Subject: Delivery drone for our medical supply stations

Dear design office,

We supply blood, medicines and rescue gear to clinics and accident sites in a mountain region where roads are slow. We are preparing a tender for an electric multirotor delivery drone, about 100 a year. The price ceiling is 20,000 euros each, with one set of batteries.

It carries 10 kg under its belly, in our box: 300 mm wide, 400 mm long, 250 mm high. The box hangs from a ring of 5 mm steel wire, on a sling that we cut to length, and the aircraft must be able to stand on the ground with it. It is released on command with its full weight hanging. A power failure must never drop it.

Without cargo we want 45 minutes in the air. If one motor fails, the loaded aircraft must stay level and land. It may weigh 22 kg without cargo, since two people lift it. It starts from platforms 1.8 m square, and the turning rotors may not reach over the edge. On the road it rides in a locker 800 x 800 mm and 850 mm high. One person must make it ready and change the batteries without tools.

It flies in rain and dust, so the electronics need IP65. It must take a loaded landing at 1.5 m/s without lasting damage, and a 50 N knock on an antenna. It has to sense obstacles all round and stay in contact by mobile network and by satellite.

A regional machining and sheet-metal firm will build it. It cannot laminate composites, and we will fund no more than 10,000 euros of special tooling.

Kind regards,
Procurement, Regional Emergency Medical Service

# The design

## What full thrust and a bad landing ask

The drawn pieces add up to 20.6 kg, and wiring and sealant to about 0.4 kg. That makes 21 kg for the aircraft, 7.3 kg of it batteries. With 10 kg of cargo it weighs 304 N, or 76 N a corner. Two cases size the structure:

- **Full thrust:** an estimated 160 N at one corner on full packs, still to be measured.
- **Loaded landing at 1.5 m/s:** an estimated 2,200 N on each of two legs if the feet slide. On 31 kg that is 4,400 / 31 = 142 m/s², gravity included, so the cargo pulls its release with 1.42 kN.

## Eight rotors on a 1.8 m platform

| Layout | Disc area | Result |
|---|---|---|
| Four single rotors | – | One failed motor tips it over |
| Eight single rotors, 505 mm, 30 mm between tips | 1.60 m² | Fills the platform; eight arms, hinges and cable runs |
| Four coaxial pairs, 711 mm | 1.59 m² | Same area on four arms; chosen |

The pairs span 1.61 m square. If one rotor stops, its partner should give at least half of 160 N, 80 N against the 76 N needed. With a 100 KV winding that would sink to about 80 × (44.4 / 50.4)² = 62 N at the packs' nominal voltage. The motors are therefore wound for 100 × 50.4 / 42 = 120 KV, which reaches the same top speed on packs drained to 42 V. The controllers cap them at that speed, 3,900 rpm, since the arms are sized for 160 N a corner.

Hovering empty takes 206^1.5 / √(2 × 1.225 × 1.59) = 1.50 kW ideally, or 2.41 kW at assumed efficiencies of 0.75 for the rotors and 0.83 for the drives. Two 44.4 V, 16 Ah packs would hold 1.42 kWh: 35 minutes, drained flat. I take 20 Ah at the same size and weight, from denser and dearer cells that can still feed 128 A a pack for seconds. They hold 1.78 kWh: 39 minutes with an eighth kept back for landing. A third pack of 3.66 kg would reach 45 but bring the aircraft to 24.7 kg. I keep two. For 45 minutes each would need 2,410 × 0.75 / 88.8 / 0.875 = 23.3 Ah. Whether cells that dense can feed full thrust, or where the aircraft can lose weight instead, has to be worked out.

Loaded, each rotor takes about 450 W at the shaft. At an estimated 2,800 rpm that is 1.5 N m, against the motor's 1.9 N m rating, so it drives directly. Carrying a corner alone takes about twice that, 3 N m, which is all of the motor's peak. On packs at 42 V it also draws about 34 A through a plug rated at 30 A. Whether motor and plug stand the heat until touchdown must be tested, and they must grow if they don't. The motor's 12 mm shaft runs in two 6901 bearings.

## Arms that hang beside the legs

Folding sideways fails: the pivots are 372 mm apart and the arms 369 mm long, so each pod would land on the next hinge. The arms therefore fold down 95°, from 5° above level to upright. The stowed lower blades end about 30 mm under the frame.

The pivot lies below the tube, so thrust presses the arm's flange onto the fork, 14 to 26 mm above the pivot. Full thrust gives 160 × 0.369 = 59 N m, or 3 kN at a 20 mm lever. Half of that shears each side of the 6 mm pin, where its end thread leaves 21 mm²: 70 MPa. The latch carries the arm's weight, at rest and in a landing. Gripping the posts at its two ends and drawing them back frees it.

Two 4 mm dowels in each plate take the fork's moment: 160 × 0.422 / 0.040 = 1.7 kN a plate, 105 MPa bearing in 2 mm sheet.

The tube, 30 mm outside with a 2.5 mm wall, sees 59 N m / 1,372 mm³ = 43 MPa. Stiffness matters more: I estimate its first bending mode near 51 Hz, against 47 turns a second in a loaded hover.

## A flat frame braced for the legs

Two 350 mm plates stand 40 mm apart. Bought carbon plates would save about 0.28 kg each before cut-outs; the price aim decides for aluminium sheet, cut in-house.

The legs splay 20° to clear the box. A landing puts 2,200 × 0.183 = 403 N m into each leg's root. The bottom plate alone, 350 mm wide and 2 mm thick, would see 403,000 / 233 = 1,730 MPa. Two 40 x 10 mm ribs between the plates carry it instead. Taller feet with spring travel must soften the blow, since the tees now clear the ground by only about 2 mm; how much travel has to be worked out and drop-tested.

## Holding the cargo without power

A hook held by an electromagnet drops its load when power fails. I use a 6 mm steel bolt through the ring, moved by a servo, crank and link. Shut, crank and link lie in line, so the bolt cannot turn the servo. Opening takes 14.5 mm of travel. With an estimated 90 N of friction and a lever of about 10.3 mm, it needs 0.93 N m; the servo is rated at 1.3.

## Dry electronics, clear antennas

The bay between the plates is sealed with sealant, gaskets and grommets. Canopy and pods only shed rain; the controllers in the pods are potted. The canopy is plastic, so both modems can work under it. Two laser scanners hang under the belly, 112 mm ahead of the cargo's ring and 112 mm behind it. One alone would miss a strip beyond the sling and about 10° beyond each leg socket. The other sees there: their shadows overlap only up to 15.5 / sin 30° = 31 mm from a socket's middle. With the computer they take 14 W, so their supply gives 18 W. A rod antenna of 140 mm would hide about 8° more. This one is 38 mm long and ends 3 mm above the scanners' windows; it reaches less far, so its range must be tested.

Each controller has its own fuse and braided harness, two to a tube, twisted for slack when the arm folds. A button cuts the motors' supply. I let a broken button lead leave the motors on, since losing them in flight is worse. On the ground live rotors could maim, so a resistor across each contact, soldered on at the button, lets the power board tell a broken lead from a pressed button. After a break it cuts the supply once the motors have drawn under 1 A in all for five seconds, which never happens in flight.

## Pieces for 100 aircraft a year

| Pieces | Material | Process and what it asks |
|---|---|---|
| Plates, walls, hatches | 6061-T6 sheet | Laser-cut; flat, joined by tabs and screws |
| Forks, arm sleeves, hubs | 7075-T6 | Milled; rounded inside corners |
| Pods, sockets, tees, release body | 6061-T6 | Milled |
| Motor bases and bells | 6061-T6 | Turned, then milled |
| Pins, shafts, release bolt | 420 stainless | Turned, hardened, ground |
| Leg ribs | 6061-T6 flat bar | Sawn, windows milled |
| Cowls | ASA | Vacuum-formed; draft of 3° or more |
| Battery lid | ASA | Laser-cut, bent hot |
| Bulkheads | 5052-H32 | Laser-cut, folded |
| Masts | PA12 | Powder-printed; hollow for the cable |
| Flat seals | EPDM, foam | Laser-cut |
| Feet, lead seals | EPDM | Pressed in simple moulds |

Carbon tubes and blades, motor kits, controllers, packs, servo and avionics are bought.

## Building it and opening it again

Forks, release, walls and ribs go on the bottom plate, then the arms, then the top plate. Legs, masts, power board and hatches follow; packs, canopy and propellers come last. The front hatch brings the flight controller down with it, and the rear one bares the fuses and plugs. The lower pod half comes off to reach both controllers. Dowel holes are reamed through plates and fork together, so a fork is not interchangeable.

## The brief, line by line

| Target | Verdict |
|---|---|
| 10 kg payload | To be tested; 640 N of thrust estimated for 304 N |
| Box and ring | Met while the box hangs straight; hung 50 mm off the ground, the box stays 152 mm below the scanners, and its 300 mm pass between legs 417 mm apart at its top; the ring's slot is 7 mm. Open if it turns: its 500 mm diagonal would strike the legs, so it needs a guide, which isn't in the model yet |
| Release under load | To be tested |
| No drop on power failure | Met with the bolt shut; the load hangs across it and the linkage is in line |
| 45 minutes empty | Missed; about 39 with an eighth kept back, 22 loaded |
| One motor out | To be tested; 80 N estimated for 76 N, on packs down to 42 V |
| 22 kg | Not shown yet; the 21 kg estimate leaves only 1 kg for errors, taller feet, stiffer arms, the box's guide and more sensors; to be weighed with them |
| 1.8 m platform | Met; 1.61 m |
| Locker | Met; about 690 x 620 x 751 mm folded |
| No tools | Met; hand latches, folding blades, snap-on canopy, straps and plugs |
| IP65 | To be tested |
| Landing at 1.5 m/s | Missed; I expect the plates to yield at the ribs' outer corners, and ground that grips the feet is worse. Leg tubes see 752 N × 0.468 m / 614 mm³ = 573 MPa in bending, and 19 MPa more from the push along the leg |
| 50 N antenna knock | To be tested; at the taller antenna's tip it gives 8.6 N m / 812 mm³ = 11 MPa in the mast |
| Obstacles all round | Missed; each scanner sees the other's blind strips, but both only at their own height, so a branch level with the rotors goes unseen; sensors that cover the rotors' height all round, and others that look up and down, must be added |
| Mobile and satellite contact | Both fitted; range to be tested |
| Price and tooling | Not costed; served by sheet plates, four arms instead of eight, formed cowls and bought tubes; quotes must be set against 20,000 euros each and 10,000 of tooling before release |

One more weak spot: at full power the rotors reach 65 turns a second and pass through the arm's bending mode, and a loaded hover already runs within a tenth of it. To lift the mode above them, the arm must become more than (65 / 51)² = 1.6 times as stiff, with a larger tube first.

## A lost motor can still bring it down

The feet are still unchanged in the model below, and its packs fall short of 45 minutes. Both hold up its release, and so do the arm's stiffness, the box's guide, the missing obstacle sensors, the quotes, and the test of a motor that carries a corner alone.

design.py (build123d, millimetres) builds the pieces and their assembly, and ends with product, the parts list, where each made piece names the folder of its shop programs. Its other words: loops: pins that close a linkage; cables: drawn only; order: each copy with the way it comes from, and how far; show: about six seconds of the product at work; carries: the load of its use; yearly: how many are made in a year; spec: the ratings, loads, sizes and flows of such a product; tools: tool points with their payload; balances: it walks, flies, swims or balances; tolerances: datums, sizes and fits that matter, by piece. Part 1 of 4:

FILE: design.py
"""Coaxial X8 delivery drone: four fold-down arms, eight 28 inch rotors, 10 kg cargo release. The nose points to -y."""
import functools
import math

from build123d import *


UP, DOWN = (Align.CENTER, Align.CENTER, Align.MIN), (Align.CENTER, Align.CENTER, Align.MAX)
SIDES = (-1, 1)
M3_CLEAR, M4_CLEAR, M25_CLEAR, RIVET_HOLE, SHEET_RIVET_HOLE = 3.4, 4.5, 2.9, 4.1, 4.2
BREAK, EDGE = 0.5, 0.3  # lead-in on bores and spigots; on pins and shafts
SINK_D, SUNK = 9.2, 0.12  # ISO 10642 M4, and how far under the face its head lies
CUTTER_R = 3.2  # inside corners left by a 6 mm cutter
DOWEL_D, DOWEL_L, DOWEL_DEPTH, DOWEL_FIT, DOWEL_CLEAR = 4, 8, 7, 0.02, 4.2  # ISO 2338; its blind seats are reamed under size, the plates over, fork and plates together
BOND, TUBE_BOND = 0.05, 0.1  # play of a turned seat that is bonded, on the diameter; glue line round a drawn tube

PLATE, PLATE_T, PLATE_CORNER = 350, 2, 23
FRAME_Z, BAY_H = 514, 40  # underside of the frame; room between the plates
BAY_Z = FRAME_Z + PLATE_T
DECK_Z = BAY_Z + BAY_H + PLATE_T
WALL_AT, WALL_L, WALL_T = 172.2, 291, 1.5
TAB_W, TAB_AT, TAB_PLAY, TAB_LEAD, WALL_PLAY = 16, (-100, -50, 50, 100), 0.25, 0.8, 0.4
FRONT_HATCH, REAR_HATCH = (-94, 112), (94, 118)  # middle and length of the openings in the belly
HATCH_W, HATCH_CORNER, HATCH_RIM, GASKET_T, HATCH_GAP = 184, 6, 11, 1.5, 1  # the gasket is closed-cell foam, squeezed by a third
HATCH_Z = FRAME_Z - HATCH_GAP  # the hatches' upper face
SPACER_AT, SPACER_D, SIDE_SPACERS, END_SPACER = 167.5, 6, (75, 124.5), 75

# Arm hinge: origin on the pivot, x outward
CORNERS = {"front left": 225, "front right": 315, "rear right": 45, "rear left": 135}
PIVOT_R, PIVOT_UP, PIVOT_D, DIHEDRAL = 263, 8, 6, 5
FOLD = 90 + DIHEDRAL
FORK_L, FORK_W, CHEEK_T, FORK_FLOOR = 73, 36, 4.5, 3
FORK_ROOT, FORK_CHANNEL, FORK_FLOOR_END, FORK_FLARE = -34, 19, -22, (6.5, 22)  # the mouth widens from there, at that angle
FORK_SCREW_X, FORK_SCREW_Y, FORK_THREAD, FORK_DOWEL_X = (-40, -66), 13.8, 9, -53
CHEEK_POCKETS = [((-22, 25), 14, 8), ((-22, 0), 12, 7), ((-7.5, 20), 5.5, 10), ((1.5, 19), 5.5, 9)]  # middle, length, height
CHEEK_POCKET_DEPTH, CHEEK_POCKET_R = 2.5, 2.6
CHEEK_RELIEF, OPEN_STOP, FOLDED_STOP = 0.3, 14, 4  # the flange swings clear of the cheeks' noses; the stop faces begin that far above and behind the pivot
LATCH_D, LATCH_R, LATCH_ANGLE, LATCH_TRAVEL, LATCH_PLAY = 5, 20.5, 150, 8, 0.1
PIN_PLAY, PIN_THREAD = 0.03, 8
PIN_L = FORK_W + 0.4
POST_D, POST_L, POST_FLANGE, POST_STEP, POST_NECK, POST_GROOVE, POST_BORE = 7.5, 5.2, 1, 5.7, 4.6, 1.6, 3.2
SPRING_D, SPRING_WIRE, SPRING_COILS, SPRING_FREE = 6.4, 0.6, 16, 22
SPRING_FITTED = LATCH_R + POST_NECK + SPRING_WIRE  # from hook to hook; they lie round the posts
SEAL_T, SEAL_X, SEAL_W, SEAL_OVER, SEAL_SLIT, SEAL_HOLE_Y = 16, -68, 25.5, 1.5, 0.5, 4.6  # the channel squeezes it by a quarter
HARNESS_D, HARNESS_Y, HARNESS_Z = 7, 3.6, 21  # two braided sleeves side by side, blocked with adhesive heat-shrink where they pass the seal
SLACK_R, SLACK_TURNS, SLACK_L = 8.9, 2, 216  # their loose twist in the tube gives 22 mm for the fold

TUBE_D, TUBE_WALL, TUBE_UP = 30, 2.5, 8.5  # its axis lies above the pivot
TUBE_START, ARM_L = 12, 369  # pivot to rotor axis
SLEEVE_D, SLEEVE_END, SLEEVE_RIVET, SLEEVE_SEAM = 34, 56, 22, (28, 0.5, 0.3)  # seam: place, width, depth
FLANGE_W, FLANGE_T, FLANGE_R, FLANGE_WINDOW, WINDOW_BEVEL = 35, 4, 2, (16.6, 24, 4.2), 1.5
TONGUE_IN, TONGUE_T, TONGUE_HUB, TONGUE_TOP = 8.3, 4, 7.5, 23
JAW_ROOT, JAW_TIP, JAW_LAND = 19.6, 25, 1.5  # the latch's catch
RAMP = (20.9, 31), (17.5, 53)  # middle and end of its lead-in (radius, angle): a spiral of 25 degrees, which doesn't lock dry
BUSH_D, BUSH_L, BUSH_FLANGE, BUSH_T, BUSH_PRESS = 8, 4, 12, 1, 0.02

# Pod: origin on the rotor axis, in the split plane
POD_R, POD_H, POD_WALL, POD_FLOOR = 45, 17, 3, 4
NECK_L, NECK_W, NECK_BLEND, NECK_CHAMFER, NECK_CHAMFER_END = 90, 34, 5, 9, -54
TUBE_STOP, CLAMP_GAP, NECK_RIVET, NECK_HOLE = -49, 0.3, -82, (-61, 3)
CLAMP_X, CLAMP_Y, LUG_R, LUG_ANGLE, LUG_W, LUG_UPPER, LUG_LOWER = (-81, -60.5), 20.5, 50, 60, 7.4, 4, 6
LUG_PAD = 46.4, 9.5  # the step over each lug: radius, height
NOSE_X, NOSE_W, LAMP_ROOM, CABLE_WAY = 49, 47, (30, 9), (22, 10)
LENS_T, LENS_Y, LENS_Z, LENS_EAR, LENS_WAIST, LENS_THREAD = 1.5, 20, 13.5, 3.5, 1.2, 6.5
ESC, ESC_PLATE, ESC_SCREW, LAMP = (56, 36, 11.5), (50, 2.5), (20, 21.5), (4, 24, 12)
LEAD_Y, LEAD_X, LEAD_D, LEAD_SLOT = 36.6, (-5.5, 0, 5.5), 3.5, (18, 6)  # 14 AWG
PHASE_PLUG, PHASE_NOSE, PHASE_Z = (17.4, 5.4, 6), (15, 4, 7), 3.3  # it passes the slots in motor and pod
LEAD_SEAL_T, LEAD_SEAL_RIM, LEAD_RECESS, LEAD_RECESS_RIM = 2, 1.3, 1.6, 1.6  # the motor squeezes the seal by a fifth
MOTOR_PILOT, POD_RECESS = (23.94, 17, 1.2), 2.5  # outside, inside, height; room for the shaft's cap
TUBE_L = ARM_L + TUBE_STOP - TUBE_START

# Motor
MOTOR_PCD, MOTOR_THREAD = 34, 11
BASE_R, BASE_T, BASE_H, BASE_RELIEF = 44.5, 2.5, 17.5, (21, 29.5)
SCALLOPS, SCALLOP_R, SCALLOP_AT = 24, 5, 46
SHAFT_D, BEARING_D, BEARING_W, BEARING_RING, BEARING_Z, BEARING_LAND = 12, 24, 6, 15.8, (2.5, 11.5), 21.5  # 6901
STATOR_BORE, STATOR_D, STATOR_Z, STATOR_H, STATOR_BACK, TEETH, TOOTH_W, SHOE = 63, 81, 5.5, 12, 2, 36, 2.6, (1, 5.6)
COIL_W, COIL_OVER = 5.4, 2.3
AIR_GAP, MAGNETS, MAGNET, YOKE_D, YOKE_Z = 0.4, 42, (1.7, 5), 88, (4.5, 18.5)
BELL_R, BELL_Z, BELL_RIM, BELL_CROWN, BELL_T, BELL_BOSS, BELL_TOP = 45, 4, 24, 27, 2.2, 30, 32
VENTS, VENT_Z, VENT_H, VENT_CUTTER, VENT_DEPTH = 12, 19.6, 1.5, 40, 2.6
BEARING_PRESS, BEARING_SLIP = 0.01, 0.01  # the outer rings are pressed in; the shaft slides through the inner ones
SHAFT_END, SHAFT_HEAD, SHAFT_THREAD, SHAFT_PRESS, SHIM_D = 3.1, (16, 2), 11, 0.02, 15
SHAFT_CAP_T, COLLAR, BELL_MOUTH = 3.5, (20.7, 1.4), 0.4

# Propeller, in the motor's coordinates
PROP_D, PROP_PCD, BLADE_AT, BLADE_BOLT = 711, 23, 30, 6
BLADE_SHOULDER, BLADE_THREAD, NUT_WASHER = 14, 8.5, (10, 5.3, 1)  # the shoulder ends 0.5 inside the hub, so that the nut sets the friction
HUB_L, HUB_W, HUB_Z, HUB_T, HUB_BORE, HUB_COUNTERBORE = 88, 30, 34.5, 4.5, 10, 6.5
HUB_PILOT = SHAFT_HEAD[0] + 0.04, SHAFT_HEAD[1] + 0.3
ROOT_W, ROOT_T, WASHER_D, WASHER_T = 28, 6, 24, 0.5
BLADE_Z = HUB_Z + HUB_T + WASHER_T + ROOT_T / 2
CAP_Z, CAP_T, CAP_BEVEL, CAP_HOLE, CAP_SMALL, CAP_SMALL_PCD = BLADE_Z + ROOT_T / 2 + WASHER_T, 3, 2, 7, 5, 20
BLOCK_L = 2 * BLADE_AT - ROOT_W - 0.6  # the blades fold against it
BLADE = [  # radius, leading edge (ahead, up), trailing edge (ahead), thickness, how far the flat root has become an aerofoil
    (38, 13.7, 0, -13.7, 5.7, 0), (47, 13.8, 0, -13.8, 5.7, 0), (57, 14.5, 0.5, -15, 6, 0.25), (70, 15.5, 2, -18.5, 6.2, 0.6),
    (85, 17, 3.5, -23, 6.2, 0.9), (100, 18, 3.5, -27, 6, 1), (122, 20, 3, -31, 5.6, 1), (150, 20.5, 2, -31.5, 5, 1),
    (190, 20, 1.5, -29.5, 4.3, 1), (230, 19, 1, -26, 3.6, 1), (270, 17.5, 1, -21.5, 3, 1), (305, 15.5, 1, -17, 2.4, 1),
    (332, 13.5, 1, -13.3, 1.9, 1), (347, 11.5, 1, -11, 1.5, 1), (353, 8.5, 0.7, -10, 1.3, 1), (PROP_D / 2, 4, 0.2, -9.6, 1, 1)]
PROP_PITCH, CHORD_ANGLE = 239, 1  # 9.4 inch on the pressure face; the chord stands a degree steeper
CAMBER, TRAILING_EDGE = 0.045, 0.5
ROTOR_ANGLES = {"front left": (99, 100), "front right": (89, 91), "rear right": (97, 98), "rear left": (85, 85)}  # upper, lower, from the arm
BLADE_LAGS = {"front left": (-2, 0), "front right": (-2.5, -2.5), "rear right": (2, -1.5), "rear left": (-1, 2)}
UPPER_SPIN = {"front left": 1, "front right": -1, "rear right": 1, "rear left": -1}  # 1: anticlockwise from above

# Landing gear: origin where the leg's axis meets the frame, z along the leg. The carbon tubes spring in a hard landing, the skids until the tees meet the ground
LEG_X, SPLAY, LEG_D, LEG_WALL, SKID_D, SKID_WALL, SKID_L = 144, 20, 25, 1.5, 18, 2, 468
FOOT_D, FOOT_END, FOOT_GRIP = 32, 4, 0.6
FOOT = [(0, 32), (9, 32), (10.5, 27), (14, 27), (15.5, 30), (27, 30), (28, 27), (32, 27)]  # from the mouth, diameter
LEG_L = (FRAME_Z - FOOT_D / 2) / math.cos(math.radians(SPLAY))
SOCKET_BASE, SOCKET_NECK, SOCKET_END, SOCKET_AF, SOCKET_RIVET = (-23, 19, 54), 16, 62, 31, 46
SOCKET_SCREW_X, SOCKET_SCREW_Y, SOCKET_THREAD = (-14, 11), 21, 17
RIB_L, RIB_W, RIB_X, RIB_PIN_X, RIB_PIN_IN = 320, 10, sum(SOCKET_SCREW_X) / 2, 5, 3.5
RIB_WINDOWS, RIB_WINDOW_H, RIB_WINDOW_R = ((-88, 60), (0, 96), (88, 60)), 26, 6  # middle and length of the cables' ways, which pass their plugs
TEE_AF, TEE_H, TEE_SEAT, TEE_RIVET, TEE_HOLE = 29, 72, 22, 58, (42, 3)
SADDLE, SADDLE_H, SADDLE_SCREW, SADDLE_THREAD = (32, 40), 14, (12.6, 14), 9
TEE_CAP_H, TEE_CAP_EAR, TEE_CAP_W = 11.5, 6, 18

# Canopy: origin in the middle of the deck
SKIN, RIM_Z, CANOPY_W, LEAN, CREASE_R = 1.5, 2, 330, 10, 3.5
ROOF_Z, HORN_Z, COWL_EDGE, COWL_SCREW = 86, 99.5, 104, (65, 127)
NOSE_KNEE, NOSE_SLOPE, NOSE_TAPER, NOSE_END, NOSE_DRAFT, NOSE_R = 152, 32, (131, 22.5), 259, 8, 50
CHIN, NOSE_CHANNEL = (-30, 18), 94  # the skirt's height at the frame, and its rise
TAIL_KNEE, TAIL_SLOPE, TAIL_TAPER, TAIL_END, TAIL_R, TAIL_CHANNEL = 155, 16.5, (136, 21), 248, 5, 99
FLANK, DRAFT = 42, 3  # of the channels, from upright; of the tapered sides
LID_L, LID_SKIRT, LID_R, LID_PLAY = 272, 236, 3, 0.3
LID_SEAL, LID_SEAL_X = (4, 230, 3), 161  # the lid's rim presses it in by a third
STUD_FLANGE, STUD_NECK, STUD_BALL, STUD_DROP, STUD_THREAD = (14, 1), 5, 7, 10, 6  # drop: from the lid to the ball's middle
CATCH_HOLE, CATCH_FLANGE, CATCH_BARB, CATCH_L = 12, (16, 3), 14, 14

# Battery bay
PACK, PACK_PAD = (126, 190, 75), (230, 50, 6)  # the pads lift the packs 2 clear of the leg screws' heads
STRAP_Y, STRAP_W, STRAP_T = 55, 20, 1.5
LOOP_BAR, LOOP_SPAN, LOOP_H, LOOP_RIVET, LOOP_FOOT = 4, 25, 6, 19.5, (9, 2)
LOOP_X = PACK[0] + STRAP_T + LOOP_BAR / 2
BULKHEAD_Y, BULKHEAD_W, BULKHEAD_T, BULKHEAD_FOOT, BULKHEAD_TAB = 97, 260, 2, 22, (24, 41)
BULKHEAD_H, BULKHEAD_NOTCH = ROOF_Z - 2 * SKIN - STUD_FLANGE[1] - CATCH_FLANGE[1], 10
BULKHEAD_WINDOW, LEAD_NOTCH = (38, 42, 8), (30, 24)  # middle, height, corner; width and floor of the notches that the packs' leads lift out of
BULKHEAD_RIVETS, BULKHEAD_RIVET_Y, BULKHEAD_WINDOWS, CLINCH_HOLE = (-105, 0, 105), 110, ((-96, 44), (0, 22), (96, 44)), 4.2

# Masts: origin on the deck over the wall's edge
MAST_X, MAST_H, MAST_LEAN, MAST_SECTION, MAST_WALL = 168.5, 118, 22, (16, 32), 2.2
MAST_WAY, MAST_LEAD, MAST_GASKET, MAST_RECESS = (12, 6), 3.5, (10.5, 20, 2), 1.6  # the way passes the leads' plugs; the gasket is squeezed by a fifth
MAST_FOOT, MAST_EAR, MAST_SCREW = (-5, 15.5, 40, 21), (11, 76, 6), 33
MAST_LUG, MAST_LUG_IN, MAST_PLAY, MAST_SLEEVE = 10, -8, 0.5, 5  # the foot reaches under the bottom plate too, where it floats on sleeves
PAD_X, PAD_D, PAD_T, PAD_SCREW = 48, 31, 4, (9.5, 6)
GNSS_D, GNSS_STAND, GNSS_H, GNSS_BUTTON = 68, 12, 16, (-8, 23, 3)
HELIX_D, HELIX_H, HELIX_BASE = (31, 27), 70, 5
ROD_AT, ROD_L, ROD_D, SMA_D = (45, -140), 38, (10, 5), 6.35  # the rod ends above the scanners' windows

# Cargo release: origin under the middle of the frame
RELEASE_X, RELEASE_W, RELEASE_T, RELEASE_SCREW_X, RELEASE_SCREW_Y = (-36, 109), 42, 6, (-29, 29), 12.5
JAW_X, JAW_W, JAW_DROP, RING_SLOT, RING_ROOM = (-22, 31.5), 16, 29, 7, 5
SERVO, SERVO_EARS, SERVO_HOLES, SERVO_AXIS, SERVO_UP, SPLINE = (40.4, 20, 36.7), (54.5, 2.5), (49.5, 10), 10.1, 10, (5.9, 5.4)
CRANK, LINK_L, LINK_W, LINK_T, LINK_PIN, LINK_PIN_L, HORN_T, HORN_WEB, RELEASE_TURN = 10, 40, 8, 2.5, 4, 3, 4, 1.2, 110
HORN_Z_LOW = -RELEASE_T - SERVO_UP - SPLINE[1] - HORN_WEB
BOLT_D, BOLT_TIP, BOLT_HEAD, BOLT_FLAT, BOLT_PIN = 6, -9, 9, 1, 37
BOLT_Z, SERVO_X = HORN_Z_LOW + BOLT_FLAT, BOLT_PIN + LINK_L + CRANK
GUIDE_D, GUIDE_L = 8, 6  # polymer bushes, which the sensor doesn't see
GUIDE_X = -RING_SLOT / 2 - GUIDE_L, RING_SLOT / 2, JAW_X[1] - GUIDE_L
SENSOR_D, SENSOR_L, SENSOR_FACE = 8, 30, BOLT_TIP - 1
SERVO_SEAL, SEAL_GRIP = (52, 31, 2), 0.5

# Electronics. The board hangs under the deck, parts down, so that its x is the frame's -x
BOARD, BOARD_Y, BOARD_POST, BOARD_THREAD = (176, 92, 2), 116, (5.4, 8), 5
BOARD_POSTS = [(s * x, y) for s in SIDES for x, y in ((21, -23), (63, -23), (58, 33))]
BOARD_PLUGS = {"5 V A": (-69, 29.5), "signals": (-69, 37), "servo": (-82.5, 33), "5 V B": (69, 29.5), "modem": (69, 37), "computer": (78.5, 33), "arming": (14, 35.5)}
ARM_SOCKET, ARM_NOSE, ARM_PLUG_L, ARM_POLES = (15.6, 8.4, 9.5), 7.7, 21, (7.2, 2.7, 7.65)  # XT60PW: width, height, length; poles: pitch, hole, how far behind the face
PACK_SOCKET, PACK_NOSE, PACK_PLUG_L, PACK_POLES = (32, 16, 30), 14, 22, (14, 6.2, 25)
ARM_SOCKET_X, ARM_POLE_Y, PACK_SOCKET_X, PACK_POLE_Y = [21 * (k - 3.5) for k in range(8)], -38, 36, 36
SHROUD, PLUG_GRIP, PIN_OUT, PLUG_SEAL = 0.8, 0.04, 3, (42, 26, 2)
BOARD_Z = DECK_Z - PLATE_T - BOARD_POST[1]
PACK_SOCKET_Z, BUTTON_Z = BOARD_Z - BOARD[2] - PACK_SOCKET[1] / 2, BAY_Z + 18
AUTOPILOT, CUBE, AUTOPILOT_Y, DAMPER = (94.5, 44.3, 17.3), (38.4, 38.4, 31), -62, (80, 36, 4)
COMPUTER, COMPUTER_Y, COMPUTER_EARS, COMPUTER_SCREW = (96, 44, 34), -148, (116, 3), (53, 16)
STUB_AT, STUB, SMA_JACK = (35, 17), (9, 50), 6  # the modem's two antennas, under the nose cowl
SATCOM, SATCOM_AT = (42, 42, 16), (-70, 142)
RADIO, RADIO_AT, HEADING, HEADING_AT = (30, 50, 14), (72, -122), (30, 40, 12), (72, -64)
SCANNER_Y, SCANNER_D, SCANNER_H, SCANNER_DROP, SCANNER_SCREW = -112, 76, 39, 20, 22
GROMMET_D, GROMMET_LEAD, VENT_PLUG_X, VENT_PLUG_D = 12, 3, 100, 12
DECK_GROMMETS, HATCH_GROMMET, BELLY_GROMMETS = [(-72, -136), (-72, -154), (72, -146), (-106, 142), (-92, -146)], (-54, -112), [(-75, 0), (-97, 0)]
PAYLOAD_KG = 10
PANEL_PUSH_BUTTON_BARREL = 16  # barrel thread, major diameter
PANEL_PUSH_BUTTON_HEAD = 18  # head diameter
PANEL_PUSH_BUTTON_HEAD_H = 2  # head height
PANEL_PUSH_BUTTON_BUTTON = 12  # button diameter
PANEL_PUSH_BUTTON_RAISE = 0.3  # how far the button stands above the head
PANEL_PUSH_BUTTON_TRAVEL = 2.5  # button travel
PANEL_PUSH_BUTTON_THREAD_L = 15  # threaded length behind the panel's front
PANEL_PUSH_BUTTON_DEPTH = 26  # depth behind the panel's front, without the tabs
PANEL_PUSH_BUTTON_TABS = [[-4, -2.5], [4, -2.5], [-4, 2.5], [4, 2.5]]  # tabs' places, x and y
PANEL_PUSH_BUTTON_TAB_L = 7  # tab length
PANEL_PUSH_BUTTON_NUT = 18  # nut across flats
PANEL_PUSH_BUTTON_PANEL = 2  # panel thickness for which the nut is drawn
PANEL_PUSH_BUTTON_RING = []  # diameter of the light ring, on lit sizes


def polar(r, angle):
    return r * math.cos(math.radians(angle)), r * math.sin(math.radians(angle))


def turned(p, angle):
    c, s = polar(1, angle)
    return p[0] * c - p[1] * s, p[0] * s + p[1] * c


def tan(angle):
    return math.tan(math.radians(angle))


def mirrored(x, y):
    return [(i * x, j * y) for i in SIDES for j in SIDES]


def hatch_screws(hatch):
    middle, length = hatch
    x, y = (HATCH_W + HATCH_RIM) / 2, (length + HATCH_RIM) / 2
    return [(dx, middle + dy) for dx, dy in mirrored(x - 1, y - 1) + mirrored(x / 3, y) + [(-x, 0), (x, 0)]]


FORK_SCREWS = [(x, s * FORK_SCREW_Y) for x in FORK_SCREW_X for s in SIDES]
FORK_HOLES = [turned((PIVOT_R + x, y), a) for a in CORNERS.values() for x, y in FORK_SCREWS]
FORK_DOWELS = [(FORK_DOWEL_X, s * FORK_SCREW_Y) for s in SIDES]
DOWEL_HOLES = [turned((PIVOT_R + x, y), a) for a in CORNERS.values() for x, y in FORK_DOWELS]
EDGE_SPACERS = [p for y in SIDE_SPACERS for p in mirrored(SPACER_AT, y)] + mirrored(END_SPACER, SPACER_AT)
MAST_HOLES = mirrored(SPACER_AT, MAST_SCREW)
RELEASE_SCREWS = [(x, s * RELEASE_SCREW_Y) for x in RELEASE_SCREW_X for s in SIDES]
SPACERS = EDGE_SPACERS + RELEASE_SCREWS
LEG_HOLES = [(i * (LEG_X + x), j * SOCKET_SCREW_Y) for i in SIDES for x in SOCKET_SCREW_X for j in SIDES]
RIBS = [(0, s * SOCKET_SCREW_Y) for s in SIDES]
RIB_SCREWS = [(x, 0) for x, y in LEG_HOLES if y > 0]
RIB_SEATS = [(i * (LEG_X + RIB_X) + s * RIB_PIN_X, 0) for i in SIDES for s in SIDES]
RIB_PINS = [(x, y) for _, y in RIBS for x, _ in RIB_SEATS]
LOOPS = mirrored(LOOP_X, STRAP_Y)
LOOP_HOLES = [(x, y + s * LOOP_RIVET) for x, y in LOOPS for s in SIDES]
BOARD_HOLES = [(-x, BOARD_Y + y) for x, y in BOARD_POSTS]
SCANNERS = [(0, SCANNER_Y), (0, -SCANNER_Y)]  # ahead of the load's ring and behind it
SCANNER_HOLES = [(x, middle + y) for _, middle in SCANNERS for x, y in mirrored(SCANNER_SCREW, SCANNER_SCREW)]
COMPUTER_HOLES = [(x, COMPUTER_Y + y) for x, y in mirrored(*COMPUTER_SCREW)]
HATCH_HOLES = hatch_screws(FRONT_HATCH) + hatch_screws(REAR_HATCH)
BELLY_NUTS, DECK_NUTS = HATCH_HOLES + MAST_HOLES, COMPUTER_HOLES + MAST_HOLES
ESC_SCREWS = [(s * ESC_SCREW[0], s * ESC_SCREW[1]) for s in SIDES]
BULKHEAD_HOLES = [(x, s * BULKHEAD_RIVET_Y) for s in SIDES for x in BULKHEAD_RIVETS]
POD_SCREWS = [(x, s * CLAMP_Y) for x in CLAMP_X for s in SIDES] + mirrored(*polar(LUG_R, LUG_ANGLE))
MOTOR_SCREWS = mirrored(*polar(MOTOR_PCD / 2, 45))
PROP_SCREWS = mirrored(*polar(PROP_PCD / 2, 45))
SERVO_MIDDLE = SERVO_X + SERVO_AXIS - SERVO[0] / 2
SERVO_SCREWS = [(SERVO_MIDDLE + x, y) for x, y in mirrored(SERVO_HOLES[0] / 2, SERVO_HOLES[1] / 2)]
SERVO_WINDOW = (SERVO[0] + 1.6, SERVO[1] + 1.6, 2.6)
LATCH_AT = polar(LATCH_R, LATCH_ANGLE)


# ---------------------------------------------------------------- centre frame
def plate_outline(top):
    """Either frame plate in the flat."""
    with BuildSketch() as flat:
        Rectangle(PLATE, PLATE)
        chamfer(flat.vertices(), PLATE_CORNER)
        fillet(flat.vertices(), 2)
        for a in range(0, 360, 90):
            with Locations(*[turned((WALL_AT, y), a) for y in TAB_AT]):
                Rectangle(WALL_T + TAB_PLAY, TAB_W + TAB_PLAY, rotation=a, mode=Mode.SUBTRACT)
        with Locations(*FORK_HOLES, *SPACERS):
            Circle(M3_CLEAR / 2, mode=Mode.SUBTRACT)
        with Locations(*(DECK_NUTS if top else BELLY_NUTS)):
            Circle(CLINCH_HOLE / 2, mode=Mode.SUBTRACT)
        with Locations(*LEG_HOLES):
            Circle(M4_CLEAR / 2, mode=Mode.SUBTRACT)
        with Locations(*DOWEL_HOLES):
            Circle((DOWEL_D + DOWEL_FIT) / 2, mode=Mode.SUBTRACT)
        with Locations(*(DECK_GROMMETS if top else BELLY_GROMMETS)):
            Circle(GROMMET_D / 2, mode=Mode.SUBTRACT)
        if top:
            with Locations(*BULKHEAD_HOLES, *LOOP_HOLES):
                Circle(SHEET_RIVET_HOLE / 2, mode=Mode.SUBTRACT)
            with Locations(*[(s * (MAST_X - 0.5), 0) for s in SIDES]):
                SlotOverall(*MAST_WAY, rotation=90, mode=Mode.SUBTRACT)
            with Locations(*BOARD_HOLES):
                Circle(BOARD_POST[0] / 2, mode=Mode.SUBTRACT)
        else:
            with Locations(*RIB_PINS):
                Circle(DOWEL_CLEAR / 2, mode=Mode.SUBTRACT)
            with Locations((SERVO_MIDDLE, 0)):
                RectangleRounded(*SERVO_WINDOW, mode=Mode.SUBTRACT)
            for middle, length in (FRONT_HATCH, REAR_HATCH):
                with Locations((0, middle)):
                    RectangleRounded(HATCH_W, length, HATCH_CORNER, mode=Mode.SUBTRACT)
    return flat.sketch


def make_top_plate():
    with BuildPart() as plate:
        extrude(plate_outline(top=True), amount=PLATE_T)
    return plate.part


def make_bottom_plate():
    with BuildPart() as plate:
        extrude(plate_outline(top=False), amount=PLATE_T)
    return plate.part


def hatch_outline(hatch):
    middle, length = hatch
    with BuildSketch() as flat:
        with Locations((0, middle)):
            RectangleRounded(HATCH_W + 2 * HATCH_RIM, length + 2 * HATCH_RIM, HATCH_CORNER)
        with Locations(*hatch_screws(hatch)):
            Circle(M3_CLEAR / 2, mode=Mode.SUBTRACT)
    return flat.sketch


def make_front_hatch():
    """Comes down with the flight controller, the radio, the heading receiver, the scanner and the rod antenna on it."""
    with BuildPart() as hatch:
        extrude(hatch_outline(FRONT_HATCH), amount=PLATE_T)
        for spots, d in ((SCANNER_HOLES[:4], M3_CLEAR), ([HATCH_GROMMET], GROMMET_D), ([ROD_AT], 6.5)):  # SMA bulkhead, 6.5
            with Locations(*spots):
                Hole(d / 2)
    return hatch.part


def make_rear_hatch():
    """Carries the rear scanner; behind it the power board, its fuses and every plug on it are reached from below."""
    with BuildPart() as hatch:
        extrude(hatch_outline(REAR_HATCH), amount=PLATE_T)
        with Locations(*SCANNER_HOLES[4:]):
            Hole(M3_CLEAR / 2)
    return hatch.part


def gasket(hatch):
    middle, length = hatch
    with BuildPart() as frame:
        extrude(hatch_outline(hatch), amount=GASKET_T)
        with BuildSketch():
            with Locations((0, middle)):
                RectangleRounded(HATCH_W, length, HATCH_CORNER)
        extrude(amount=GASKET_T, mode=Mode.SUBTRACT)
    return frame.part


def make_front_gasket():
    return gasket(FRONT_HATCH)


def make_rear_gasket():
    return gasket(REAR_HATCH)


def wall_outline():
    with BuildSketch() as flat:
        Rectangle(WALL_L, BAY_H - WALL_PLAY)
        with Locations(*[(x, 0) for x in TAB_AT]):
            Rectangle(TAB_W, BAY_H + 2 * PLATE_T - WALL_PLAY)
        chamfer([v for v in flat.vertices() if abs(v.Y) > BAY_H / 2], TAB_LEAD)
    return flat.sketch


def make_wall():
    with BuildPart() as wall:
        extrude(wall_outline(), amount=WALL_T)
    return wall.part


def make_rear_wall():
    """Its y points down."""
    middle = BAY_Z + BAY_H / 2
    with BuildPart() as wall:
        extrude(wall_outline(), amount=WALL_T)
        with Locations((0, middle - BUTTON_Z)):
            Hole(PANEL_PUSH_BUTTON_BARREL / 2 + 0.1)  # arming button
        with Locations((VENT_PLUG_X, 0)):
            Hole(VENT_PLUG_D / 2 + 0.1)
        with BuildSketch():  # the packs' sockets
            with Locations(*[(s * PACK_SOCKET_X, middle - PACK_SOCKET_Z) for s in SIDES]):
                RectangleRounded(PACK_SOCKET[0] + 1, PACK_SOCKET[1] + 1, 1)
        extrude(amount=WALL_T, mode=Mode.SUBTRACT)
    return wall.part


def make_leg_rib():
    """A beam between the plates from leg to leg, which carries packs and load; its dowels pass the bottom plate and locate the legs' sockets."""
    with BuildPart() as rib:
        Box(RIB_L, RIB_W, BAY_H, align=UP)
        with BuildSketch(Plane.XZ):
            for middle, length in RIB_WINDOWS:
                with Locations((middle, BAY_H / 2)):
                    RectangleRounded(length, RIB_WINDOW_H, RIB_WINDOW_R)
        extrude(amount=RIB_W, both=True, mode=Mode.SUBTRACT)
        chamfer(rib.faces().filter_by(Axis.Y).edges(), BREAK)
        with Locations(*RIB_SCREWS):
            Hole(M4_CLEAR / 2)
        with Locations(*RIB_SEATS):
            Cylinder((DOWEL_D - DOWEL_FIT) / 2, RIB_PIN_IN + 1, align=UP, mode=Mode.SUBTRACT)
    return rib.part


# ---------------------------------------------------------------- arm hinge
def cheek_outline():
    """The ends of the cheeks are square to the open arm; the folded arm's flange lies under them."""
    top, stop, nose = BAY_H - PIVOT_UP, PIVOT_UP, PIVOT_UP - CHEEK_RELIEF
    with BuildSketch() as side:
        with BuildLine():
            Polyline(polar(nose, DIHEDRAL), turned((stop, OPEN_STOP), DIHEDRAL), (stop / math.cos(math.radians(DIHEDRAL)) - top * tan(DIHEDRAL), top),
                     (-FORK_L, top), (-FORK_L, -stop), (-FOLDED_STOP, -stop), (0, -nose))
            ThreePointArc((0, -nose), polar(nose, -45), polar(nose, DIHEDRAL))
        make_face()
        chamfer(side.vertices().group_by(Axis.Y)[-1].sort_by(Axis.X)[-1], 2)
    return side.sketch


def fork_channel():
    gap, (mouth, flare) = FORK_W - 2 * CHEEK_T, FORK_FLARE
    widths = (-FORK_L - 10, FORK_CHANNEL), (FORK_ROOT, FORK_CHANNEL), (FORK_ROOT + 8, gap), (mouth, gap), (20, gap + 2 * (20 - mouth) * tan(flare))
    with BuildSketch() as plan:
        Polygon(*[(x, s * w / 2) for s in SIDES for x, w in widths[::-s]], align=None)
        fillet([v for v in plan.vertices() if -FORK_L < v.X < 0], 8)
    return plan.sketch


def make_fork():
    with BuildPart() as fork:
        extrude(Plane.XZ * cheek_outline(), amount=FORK_W / 2, both=True)
        extrude(Plane.XY.offset(FORK_FLOOR - PIVOT_UP) * fork_channel(), amount=BAY_H, dir=(0, 0, 1), mode=Mode.SUBTRACT)
        with BuildSketch():  # open below for the tongues
            with Locations((FORK_FLOOR_END, 0)):
                RectangleRounded(40, FORK_W - 2 * CHEEK_T, 6.2, align=(Align.MIN, Align.CENTER))
        extrude(amount=-BAY_H, mode=Mode.SUBTRACT)
        with BuildSketch(Plane.XZ):
            Circle(PIVOT_D / 2)
            with Locations(polar(LATCH_R + LATCH_TRAVEL / 2, LATCH_ANGLE)):
                SlotCenterToCenter(LATCH_TRAVEL, LATCH_D + LATCH_PLAY, rotation=LATCH_ANGLE)
        extrude(amount=FORK_W, both=True, mode=Mode.SUBTRACT)
        chamfer([e for e in fork.edges().filter_by(GeomType.CIRCLE) if abs(e.radius - PIVOT_D / 2) < 0.01 and abs(e.center().Y) > FORK_W / 2 - 0.1], EDGE)
        for s in SIDES:
            with BuildSketch(Plane.XZ.offset(s * FORK_W / 2)):
                for middle, length, height in CHEEK_POCKETS:
                    with Locations(middle):
                        RectangleRounded(length, height, CHEEK_POCKET_R)
            extrude(amount=-s * CHEEK_POCKET_DEPTH, mode=Mode.SUBTRACT)
        for z, way in ((BAY_H - PIVOT_UP, DOWN), (-PIVOT_UP, UP)):
            with Locations(*[(x, y, z) for x, y in FORK_SCREWS]):
                Cylinder(1.5, FORK_THREAD, align=way, mode=Mode.SUBTRACT)  # M3
            with Locations(*[(x, y, z) for x, y in FORK_DOWELS]):  # the dowels take the arm's moment into the plates
                Cylinder((DOWEL_D - DOWEL_FIT) / 2, DOWEL_DEPTH, align=way, mode=Mode.SUBTRACT)
    return fork.part


def tongue_outline():
    """The latch bolt lies on the jaw; the ramp under the jaw pushes it back as the arm comes up."""
    def along(a, b):
        return turned((a, b), LATCH_ANGLE - DIHEDRAL)
    flank, (middle, end) = (LATCH_D + LATCH_PLAY) / 2, [polar(r, LATCH_ANGLE - DIHEDRAL + angle) for r, angle in RAMP]
    heel = polar(TONGUE_HUB, LATCH_ANGLE - DIHEDRAL + RAMP[1][1] + math.degrees(math.acos(TONGUE_HUB / RAMP[1][0])))
    crest = along(JAW_TIP - 0.3, flank + JAW_LAND)
    throat = flank - 2 * CUTTER_R
    with BuildSketch() as side:
        with BuildLine():
            Polyline((0, -TONGUE_HUB), (PIVOT_UP, TUBE_UP - FLANGE_W / 2), (PIVOT_UP, TUBE_UP + FLANGE_W / 2), (-6, TONGUE_TOP), along(JAW_ROOT, throat))
            ThreePointArc(along(JAW_ROOT, throat), along(JAW_ROOT - CUTTER_R, flank - CUTTER_R), along(JAW_ROOT, flank))
            Polyline(along(JAW_ROOT, flank), along(JAW_TIP, flank), crest)
            ThreePointArc(crest, middle, end)
            Line(end, heel)
            RadiusArc(heel, (0, -TONGUE_HUB), -TONGUE_HUB)
        make_face()
    return side.sketch


WINDOW_EDGES, WINDOW_LAND = [TUBE_UP + s * FLANGE_WINDOW[1] / 2 for s in SIDES], FLANGE_WINDOW[0] / 2 - FLANGE_WINDOW[2]


def make_arm_sleeve():
    axis = Plane.YZ.shift_origin((0, 0, TUBE_UP))
    with BuildPart() as sleeve:
        with BuildSketch(axis.offset(PIVOT_UP)):
            RectangleRounded(FLANGE_W, FLANGE_W, FLANGE_R)
        extrude(amount=FLANGE_T)
        with BuildSketch(axis.offset(TUBE_START)):
            Circle(SLEEVE_D / 2)
            Circle(TUBE_D / 2 + TUBE_BOND, mode=Mode.SUBTRACT)
        extrude(amount=SLEEVE_END - TUBE_START)
        chamfer(sleeve.edges().group_by(Axis.X)[-1], BREAK)
        with BuildSketch(axis.offset(SLEEVE_SEAM[0])):
            Circle(SLEEVE_D)
            Circle(SLEEVE_D / 2 - SLEEVE_SEAM[2], mode=Mode.SUBTRACT)
        extrude(amount=SLEEVE_SEAM[1], mode=Mode.SUBTRACT)
        for s in SIDES:
            extrude(Plane.XZ.offset(s * TONGUE_IN) * tongue_outline(), amount=TONGUE_T, dir=(0, -s, 0))
        with BuildSketch(axis.offset(PIVOT_UP)):
            RectangleRounded(*FLANGE_WINDOW)
        extrude(amount=FLANGE_T, mode=Mode.SUBTRACT)
        for z in WINDOW_EDGES:  # the harness bends over these edges at each fold
            with BuildSketch(Plane.XZ):
                Polygon((PIVOT_UP, z - WINDOW_BEVEL), (PIVOT_UP + WINDOW_BEVEL, z), (PIVOT_UP, z + WINDOW_BEVEL), align=None)
            extrude(amount=WINDOW_LAND, both=True, mode=Mode.SUBTRACT)
            with Locations(*[(PIVOT_UP, s * WINDOW_LAND, z) for s in SIDES]):
                Cone(WINDOW_BEVEL, 0, WINDOW_BEVEL, rotation=(0, 90, 0), align=UP, mode=Mode.SUBTRACT)
        with BuildSketch(Plane.XZ):
            Circle((BUSH_D - BUSH_PRESS) / 2)
            with Locations((SLEEVE_RIVET, TUBE_UP)):
                Circle(RIVET_HOLE / 2)
        extrude(amount=FLANGE_W, both=True, mode=Mode.SUBTRACT)
        bores = [e for e in sleeve.edges().filter_by(GeomType.CIRCLE) if abs(e.radius - (BUSH_D - BUSH_PRESS) / 2) < 0.005]
        chamfer([e for e in bores if abs(e.center().Y) > TONGUE_IN + TONGUE_T / 2], BREAK)
    return sleeve.part


def cross_pin(d):
    with BuildPart() as pin:
        Cylinder((d - PIN_PLAY) / 2, PIN_L)
        chamfer(pin.edges().filter_by(GeomType.CIRCLE), EDGE)
        for s in SIDES:
            with Locations((0, 0, s * (PIN_L - PIN_THREAD) / 2)):
                Cylinder(1.5, PIN_THREAD, mode=Mode.SUBTRACT)  # M3
    return pin.part


def make_pivot_pin():
    return cross_pin(PIVOT_D)


def make_latch_bolt():
    return cross_pin(LATCH_D)


POST_OUTSIDE = [(POST_NECK / 2, POST_L), (POST_NECK / 2, POST_L - POST_GROOVE), (POST_STEP / 2, POST_L - POST_GROOVE), (POST_STEP / 2, POST_FLANGE), (POST_D / 2, POST_FLANGE), (POST_D / 2, 0)]


def make_spring_post():
    """Keeps a pin in the fork and is the finger grip of the latch. The spring's hook slips on to its neck, and the screw's head shuts it in."""
    return revolved(POST_OUTSIDE + [(POST_BORE / 2, 0), (POST_BORE / 2, POST_L)])


def make_latch_spring():
    hook = (SPRING_D - SPRING_WIRE) / 2
    with BuildPart() as spring:
        with Locations((0, 0, SPRING_FITTED / 2)):
            Cylinder(SPRING_D / 2, SPRING_FITTED - 4 * hook)
        Hole(SPRING_D / 2 - SPRING_WIRE)
        with BuildSketch(Plane.XZ):
            with Locations((0, SPRING_FITTED / 2)):
                SlotOverall(SPRING_FITTED, SPRING_D - 0.1, rotation=90)
                SlotOverall(SPRING_FITTED - SPRING_WIRE, SPRING_D - 2 * SPRING_WIRE + 0.1, rotation=90, mode=Mode.SUBTRACT)
        extrude(amount=SPRING_WIRE / 2, both=True)
    return spring.part


def make_harness_seal():
    """Opens at its slits to go round each sleeve, and is bedded in sealant in the fork's channel, so that a fold doesn't drag it out; drawn free."""
    height = BAY_H - FORK_FLOOR
    with BuildPart() as seal:
        with BuildSketch():
            with Locations((0, height / 2)):
                Rectangle(SEAL_W, height + 2 * SEAL_OVER)
            with Locations(*[(s * SEAL_HOLE_Y, HARNESS_Z + PIVOT_UP - FORK_FLOOR) for s in SIDES]):
                Circle(HARNESS_D / 2, mode=Mode.SUBTRACT)
                Rectangle(SEAL_SLIT, height, align=(Align.CENTER, Align.MIN), mode=Mode.SUBTRACT)
        extrude(amount=SEAL_T)
    return seal.part


def tube(d, wall, length, across_x=(), across_y=()):
    """Along z, with rivet holes through both walls."""
    with BuildPart() as piece:
        Cylinder(d / 2, length, align=UP)
        Hole(d / 2 - wall)
        for stations, turn in ((across_x, (0, 90, 0)), (across_y, (90, 0, 0))):
            for z in stations:
                with Locations((0, 0, z)):
                    Cylinder(RIVET_HOLE / 2, 2 * d, rotation=turn, mode=Mode.SUBTRACT)
    return piece.part


ARM_RIVETS = ARM_L + NECK_RIVET - TUBE_START, SLEEVE_RIVET - TUBE_START


def make_arm_tube():
    return tube(TUBE_D, TUBE_WALL, TUBE_L, ARM_RIVETS[:1], ARM_RIVETS[1:])


# ---------------------------------------------------------------- pod
def pod_outline(lugs=False):
    with BuildSketch() as plan:
        Circle(POD_R)
        Rectangle(NECK_L, NECK_W, align=(Align.MAX, Align.CENTER))
        Rectangle(NOSE_X, NOSE_W, align=(Align.MIN, Align.CENTER))
        fillet([v for v in plan.vertices() if abs(math.hypot(v.X, v.Y) - POD_R) < 0.01], NECK_BLEND)
        if lugs:
            before = {(round(v.X, 2), round(v.Y, 2)) for v in plan.vertices()}
            for x in CLAMP_X:
                with Locations((x, 0)):
                    SlotCenterToCenter(2 * CLAMP_Y + 1, LUG_W, rotation=90)
            for s in SIDES:
                SlotCenterToCenter(2 * LUG_R, LUG_W, rotation=s * LUG_ANGLE)
            roots = [v for v in plan.vertices() if abs(math.hypot(v.X, v.Y) - POD_R) < 0.01 or abs(abs(v.Y) - NECK_W / 2) < 0.01]
            fillet([v for v in roots if (round(v.X, 2), round(v.Y, 2)) not in before], CUTTER_R)
    return plan.sketch


def lug_pads():
    with BuildSketch() as plan:
        add(pod_outline(lugs=True))
        Circle(LUG_PAD[0], mode=Mode.INTERSECT)
    return plan.sketch


def keyed(width, height):
    """A plug's section: two corners are cut, so that it goes in one way only."""
    with BuildSketch() as section:
        Rectangle(width, height)
        chamfer(section.vertices().group_by(Axis.X)[-1], height / 4)
    return section.sketch


def lead_slot(rim=0):
    """The three phase leads pass here from the controller to the windings."""
    with BuildSketch() as slot:
        with Locations((0, LEAD_Y)):
            SlotOverall(*(size + 2 * rim for size in LEAD_SLOT))
    return slot.sketch


def make_lead_seal():
    """A flange between pod and motor, and a collar that lines the pod's slot."""
    with BuildPart() as seal:
        extrude(lead_slot(LEAD_SEAL_RIM), amount=LEAD_SEAL_T)
        extrude(lead_slot(), amount=LEAD_RECESS - POD_FLOOR)
        with Locations(*[(x, LEAD_Y) for x in LEAD_X]):
            Hole(LEAD_D / 2)
    return seal.part


PHASE_SOCKET = Plane((0, ESC[1] / 2, PHASE_Z), x_dir=(1, 0, 0), z_dir=(0, 1, 0))


def make_speed_controller():
    """Its heat spreader is screwed to the pod's floor; the potted board and two capacitors hang from it."""
    length, width, height = ESC
    with BuildPart() as unit:
        with Locations((0, 0, height - ESC_PLATE[1])):
            add(slab(length, *ESC_PLATE, corner=4))
        with Locations((4.5, 0, 0)):
            add(slab(length - 9, width, height - ESC_PLATE[1], corner=4))
        with Locations(*[(4.5 - length / 2, s * width / 4, 4.2) for s in SIDES]):
            Cylinder(4, width / 2 - 4, rotation=(90, 0, 0))
        with Locations(*ESC_SCREWS):
            Hole(M3_CLEAR / 2)
        extrude(PHASE_SOCKET * keyed(*PHASE_NOSE[:2]), amount=-PHASE_NOSE[2] - EDGE, mode=Mode.SUBTRACT)
    return unit.part


def make_phase_plug():
    with BuildPart() as plug:
        with BuildSketch():
            SlotOverall(*PHASE_PLUG[:2])
        extrude(amount=PHASE_PLUG[2])
        extrude(keyed(*(size + PLUG_GRIP for size in PHASE_NOSE[:2])), amount=-PHASE_NOSE[2])
    return plug.part


def pod_half(lug, screw_hole, neck_holes):
    with BuildPart() as pod:
        extrude(pod_outline(), amount=POD_H, dir=(0, 0, 1))
        extrude(pod_outline(lugs=True), amount=lug, dir=(0, 0, 1))
        extrude(lug_pads(), amount=LUG_PAD[1], dir=(0, 0, 1))
        for s in SIDES:  # the neck's facets, which run out round
            y, reach = s * (NECK_W / 2 + BREAK), NECK_CHAMFER + BREAK
            with BuildSketch(Plane.YZ.offset(NECK_CHAMFER_END)):
                Polygon((y, POD_H - reach), (y + reach, POD_H), (y - reach, POD_H), align=None)
            extrude(amount=-NECK_L, mode=Mode.SUBTRACT)
            with Locations((NECK_CHAMFER_END, y, POD_H)):
                Cone(0, reach, reach, rotation=(0, 0, 180), align=DOWN, mode=Mode.SUBTRACT)
        Cylinder(POD_R - POD_WALL, POD_H - POD_FLOOR, align=UP, mode=Mode.SUBTRACT)  # room for the controller
        Box(NOSE_X, *LAMP_ROOM, align=(Align.MIN, Align.CENTER, Align.MIN), mode=Mode.SUBTRACT)
        Box(NECK_L, *CABLE_WAY, align=(Align.MAX, Align.CENTER, Align.MIN), mode=Mode.SUBTRACT)
        with BuildSketch(Plane.YZ.offset(TUBE_STOP)):
            Circle(TUBE_D / 2)
            Rectangle(2 * POD_R, 2 * CLAMP_GAP)  # so that the screws squeeze the tube
        extrude(amount=-NECK_L, mode=Mode.SUBTRACT)
        with Locations(*POD_SCREWS):
            Hole(screw_hole / 2)
        with Locations(*ESC_SCREWS):
            Hole(1.5)  # M3
        for x, d in neck_holes:
            with Locations((x, 0)):
                Hole(d / 2)
        extrude(lead_slot(), amount=POD_H, mode=Mode.SUBTRACT)
        extrude(Pos(0, 0, POD_H) * lead_slot(LEAD_RECESS_RIM), amount=-LEAD_RECESS, mode=Mode.SUBTRACT)
        with Locations((0, 0, POD_H)):
            add(ring(*MOTOR_PILOT))
            Cylinder(MOTOR_PILOT[1] / 2, POD_RECESS, align=DOWN, mode=Mode.SUBTRACT)
        with Locations(*[Location((x, y, POD_H - POD_FLOOR), (180, 0, 0)) for x, y in MOTOR_SCREWS]):
            CounterSinkHole(M4_CLEAR / 2, SINK_D / 2, POD_FLOOR, 90)
        with BuildSketch(Plane.YZ.offset(NOSE_X)):
            with Locations(*[(s * LENS_Y, LENS_Z) for s in SIDES]):
                Circle(1.25)  # M2.5
        extrude(amount=-LENS_THREAD, mode=Mode.SUBTRACT)
    return pod.part


def make_upper_pod():
    return pod_half(LUG_UPPER, M3_CLEAR, [(NECK_RIVET, RIVET_HOLE), NECK_HOLE])


def make_lower_pod():
    """It has no rivet: with the clamp screws out it comes off and bares both controllers."""
    return pod_half(LUG_LOWER, 3, [NECK_HOLE])  # tapped M3

def make_lens():
    y, z = LENS_Y + LENS_EAR, LENS_Z + LENS_EAR
    with BuildPart() as lens:
        with BuildSketch():
            with BuildLine():
                for s in SIDES:
                    ThreePointArc((-LENS_Y, s * z), (0, s * (z - LENS_WAIST)), (LENS_Y, s * z))
                    Line((s * y, -LENS_Z), (s * y, LENS_Z))
                    for t in SIDES:
                        RadiusArc((s * LENS_Y, t * z), (s * y, t * LENS_Z), s * t * LENS_EAR)
            make_face()
            with Locations(*mirrored(LENS_Y, LENS_Z)):
                Circle(M25_CLEAR / 2, mode=Mode.SUBTRACT)
        extrude(amount=LENS_T, dir=(0, 0, 1))
    return lens.part


# ---------------------------------------------------------------- motor
def revolved(profile):
    """A round piece from the corners (radius, z) of its section."""
    with BuildPart() as piece:
        with BuildSketch(Plane.XZ):
            Polygon(*profile, align=None)
        revolve(axis=Axis.Z)
    return piece.part


SEAT_R, BORE_R, LAND_R = (STATOR_BORE - BOND) / 2, (BEARING_D - BEARING_PRESS) / 2, BEARING_LAND / 2
BASE_OUTSIDE = [(BASE_R, 0), (BASE_R, BASE_T), (SEAT_R + STATOR_BACK, BASE_T), (SEAT_R + STATOR_BACK, STATOR_Z), (SEAT_R, STATOR_Z), (SEAT_R, BASE_H - BREAK), (SEAT_R - BREAK, BASE_H)]
BASE_INSIDE = [(BORE_R + BREAK, BASE_H), (BORE_R, BASE_H - BREAK), (BORE_R, BEARING_Z[1]), (LAND_R, BEARING_Z[1]),
               (LAND_R, BEARING_Z[0] + BEARING_W), (BORE_R, BEARING_Z[0] + BEARING_W), (BORE_R, BREAK), (BORE_R + BREAK, 0)]


def make_motor_base():
    with BuildPart() as base:
        add(revolved(BASE_OUTSIDE + BASE_INSIDE))
        with BuildSketch(Plane.XY.offset(BASE_T)):
            Circle(BASE_RELIEF[1])
            Circle(BASE_RELIEF[0], mode=Mode.SUBTRACT)
        extrude(amount=BASE_H, mode=Mode.SUBTRACT)
        with PolarLocations(SCALLOP_AT, SCALLOPS, 180 / SCALLOPS):  # cooling air passes here
            Hole(SCALLOP_R)
        extrude(lead_slot(), amount=BASE_T, mode=Mode.SUBTRACT)
        with Locations(*MOTOR_SCREWS):
            Cylinder(2, MOTOR_THREAD, align=UP, mode=Mode.SUBTRACT)  # M4
    return base.part


BELL_CEILING = BELL_CROWN - BELL_T
BELL_OUTSIDE = [(BELL_R, BELL_Z), (BELL_R, BELL_RIM - BREAK), (BELL_R - BREAK, BELL_RIM), (BELL_BOSS / 2, BELL_CROWN), (BELL_BOSS / 2, BELL_TOP - BREAK), (BELL_BOSS / 2 - BREAK, BELL_TOP)]
BELL_INSIDE = [(SHAFT_D / 2, BELL_CEILING), (BELL_BOSS / 2, BELL_CEILING), (YOKE_D / 2 - 0.5, BELL_RIM - BELL_T), (YOKE_D / 2 - 0.5, YOKE_Z[1]),
               ((YOKE_D + BOND) / 2, YOKE_Z[1]), ((YOKE_D + BOND) / 2, BELL_Z + BELL_MOUTH), ((YOKE_D + BOND) / 2 + BELL_MOUTH, BELL_Z)]


def make_motor_bell():
    bore = BELL_INSIDE[0][0]
    with BuildPart() as bell:
        add(revolved(BELL_OUTSIDE + [(bore + BREAK, BELL_TOP), (bore, BELL_TOP - BREAK)] + BELL_INSIDE))
        with BuildSketch(Plane.XY.offset(VENT_Z)):
            with PolarLocations(BELL_R + VENT_CUTTER / 2 - VENT_DEPTH, VENTS):
                Circle(VENT_CUTTER / 2)
        extrude(amount=VENT_H, mode=Mode.SUBTRACT)
        with Locations(*PROP_SCREWS):
            Hole(1.5)  # propeller face: four M3 on a 23 mm circle
    return bell.part


SHAFT_TOP = BELL_TOP + SHAFT_HEAD[1]
SHAFT_R, SHAFT_SEAT_R = (SHAFT_D - BEARING_SLIP) / 2, (SHAFT_D + SHAFT_PRESS) / 2
SHAFT_OUTSIDE = [(SHAFT_R - BREAK, SHAFT_END), (SHAFT_R, SHAFT_END + BREAK), (SHAFT_R, BELL_CEILING - BREAK), (SHAFT_SEAT_R, BELL_CEILING), (SHAFT_SEAT_R, BELL_TOP),
                 (SHAFT_HEAD[0] / 2, BELL_TOP), (SHAFT_HEAD[0] / 2, SHAFT_TOP - EDGE), (SHAFT_HEAD[0] / 2 - EDGE, SHAFT_TOP)]


def make_motor_shaft():
    """Its head centres the hub. One screw clamps bell, spacers and both inner rings between that head and the cap."""
    with BuildPart() as shaft:
        add(revolved(SHAFT_OUTSIDE + [(0, SHAFT_TOP), (0, SHAFT_END)]))
        fillet([e for e in shaft.edges().filter_by(GeomType.CIRCLE) if abs(e.radius - SHAFT_SEAT_R) < 0.005 and e.center().Z > BELL_CROWN], BREAK)
        with Locations((0, 0, SHAFT_END)):
            Cylinder(2, SHAFT_THREAD, align=UP, mode=Mode.SUBTRACT)  # M4
    return shaft.part


def make_shaft_cap():
    with BuildPart() as cap:
        Cylinder(SHIM_D / 2, SHAFT_CAP_T, align=DOWN)
        CounterSinkHole(M4_CLEAR / 2, SINK_D / 2, SHAFT_CAP_T, 90)
    return cap.part


def ring(outer, inner, height):
    with BuildPart() as piece:
        Cylinder(outer / 2, height, align=UP)
        Hole(inner / 2)
    return piece.part


SHIM_BORE, SHIM_L = SHAFT_D + 0.1, BELL_CEILING - BASE_H


def make_shaft_spacer():
    return ring(SHIM_D, SHIM_BORE, SHIM_L)


LAND_L = BEARING_Z[1] - BEARING_Z[0] - BEARING_W


def make_bearing_spacer():
    """As long as the land between the outer rings, so that the balls carry no clamping force; its collar centres it until the shaft is in."""
    with BuildPart() as spacer:
        Cylinder(SHIM_D / 2, LAND_L)
        Cylinder(COLLAR[0] / 2, COLLAR[1])
        Hole(SHIM_BORE / 2)
    return spacer.part


def make_stator_core():
    with BuildPart() as core:
        with BuildSketch():
            Circle(STATOR_BORE / 2 + STATOR_BACK)
            with PolarLocations(STATOR_D / 2, TEETH):
                Rectangle((STATOR_D - STATOR_BORE) / 2 - 1, TOOTH_W, align=(Align.MAX, Align.CENTER))
                Rectangle(*SHOE, align=(Align.MAX, Align.CENTER))
            Circle(STATOR_BORE / 2, mode=Mode.SUBTRACT)
        extrude(amount=STATOR_H)
    return core.part


def make_stator_windings():
    inner, outer = STATOR_BORE / 2 + STATOR_BACK + 0.2, STATOR_D / 2 - SHOE[0] - 0.1
    with BuildPart() as coil:
        with BuildSketch(Plane.YZ.offset(inner)):
            with Locations((0, STATOR_H / 2)):
                Rectangle(COIL_W, STATOR_H + 2 * COIL_OVER)
                chamfer(vertices(), 1.5)
                Rectangle(TOOTH_W, STATOR_H, mode=Mode.SUBTRACT)
        extrude(amount=outer - inner)
    with BuildPart() as windings:
        with PolarLocations(0, TEETH):
            add(coil.part)
        with BuildSketch(Plane.XY.offset(-0.7)):  # the phases' links from coil to coil
            Circle(inner + 2)
            Circle(inner + 1, mode=Mode.SUBTRACT)
        extrude(amount=0.5)
    return windings.part


def make_magnet_ring():
    face = STATOR_D / 2 + AIR_GAP
    with BuildPart() as rotor:
        with BuildSketch():
            Circle(YOKE_D / 2)
            Circle(face + MAGNET[0], mode=Mode.SUBTRACT)
            with PolarLocations(face, MAGNETS):
                Rectangle(MAGNET[0] + 0.2, MAGNET[1], align=(Align.MIN, Align.CENTER))
        extrude(amount=YOKE_Z[1] - YOKE_Z[0])
    return rotor.part


# ---------------------------------------------------------------- propeller
BLADE_PIVOTS = [(s * BLADE_AT, 0) for s in SIDES]
BLOCK_TOP = CAP_Z - 0.4  # clear of the cap, so that the bolts squeeze the blades


def make_hub():
    with BuildPart() as hub:
        with BuildSketch(Plane.XY.offset(HUB_Z)):
            SlotOverall(HUB_L, HUB_W)
        extrude(amount=HUB_T)
        with BuildSketch(Plane.XY.offset(BELL_TOP)):
            Circle(BELL_BOSS / 2 - 0.5)
        extrude(amount=HUB_Z - BELL_TOP)
        with BuildSketch(Plane.XY.offset(HUB_Z + HUB_T)):
            Rectangle(BLOCK_L, HUB_W)
        extrude(amount=BLOCK_TOP - HUB_Z - HUB_T)
        with Locations((0, 0, BELL_TOP)):
            Cylinder(HUB_PILOT[0] / 2, HUB_PILOT[1], align=UP, mode=Mode.SUBTRACT)
        chamfer(hub.edges().filter_by(GeomType.CIRCLE).group_by(Axis.Z)[0].sort_by(SortBy.RADIUS)[0], BREAK)
        Hole(HUB_BORE / 2)
        with Locations(*[(x, y, HUB_Z + HUB_T) for x, y in BLADE_PIVOTS]):
            CounterSinkHole(BLADE_BOLT / 2, BLADE_BOLT / 2 + EDGE, HUB_T, 90)
        with Locations(*[(x, y, BLOCK_TOP) for x, y in PROP_SCREWS]):
            CounterBoreHole(M3_CLEAR / 2, HUB_COUNTERBORE / 2, BLOCK_TOP - HUB_Z - HUB_T)
        with Locations((0, 0, BLOCK_TOP)), PolarLocations(CAP_SMALL_PCD / 2, 4):
            Cylinder(CAP_SMALL / 2 - 0.5, BLOCK_TOP - HUB_Z - HUB_T, align=DOWN, mode=Mode.SUBTRACT)
    return hub.part


def make_hub_cap():
    with BuildPart() as cap:
        with BuildSketch():
            SlotOverall(HUB_L, HUB_W)
        extrude(amount=CAP_T)
        chamfer(cap.edges().group_by(Axis.Z)[-1], CAP_BEVEL / tan(30), CAP_BEVEL, reference=cap.faces().sort_by(Axis.Z)[-1])
        Hole(HUB_BORE / 2)
        with Locations(*[(x, y, CAP_T) for x, y in BLADE_PIVOTS]):
            CounterSinkHole(BLADE_BOLT / 2, BLADE_BOLT / 2 + EDGE, CAP_T, 90)
        with Locations(*PROP_SCREWS):
            Hole(CAP_HOLE / 2)
        with PolarLocations(CAP_SMALL_PCD / 2, 4):
            Hole(CAP_SMALL / 2)
    return cap.part


def make_blade_washer():
    return ring(WASHER_D, BLADE_BOLT + 0.3, WASHER_T)
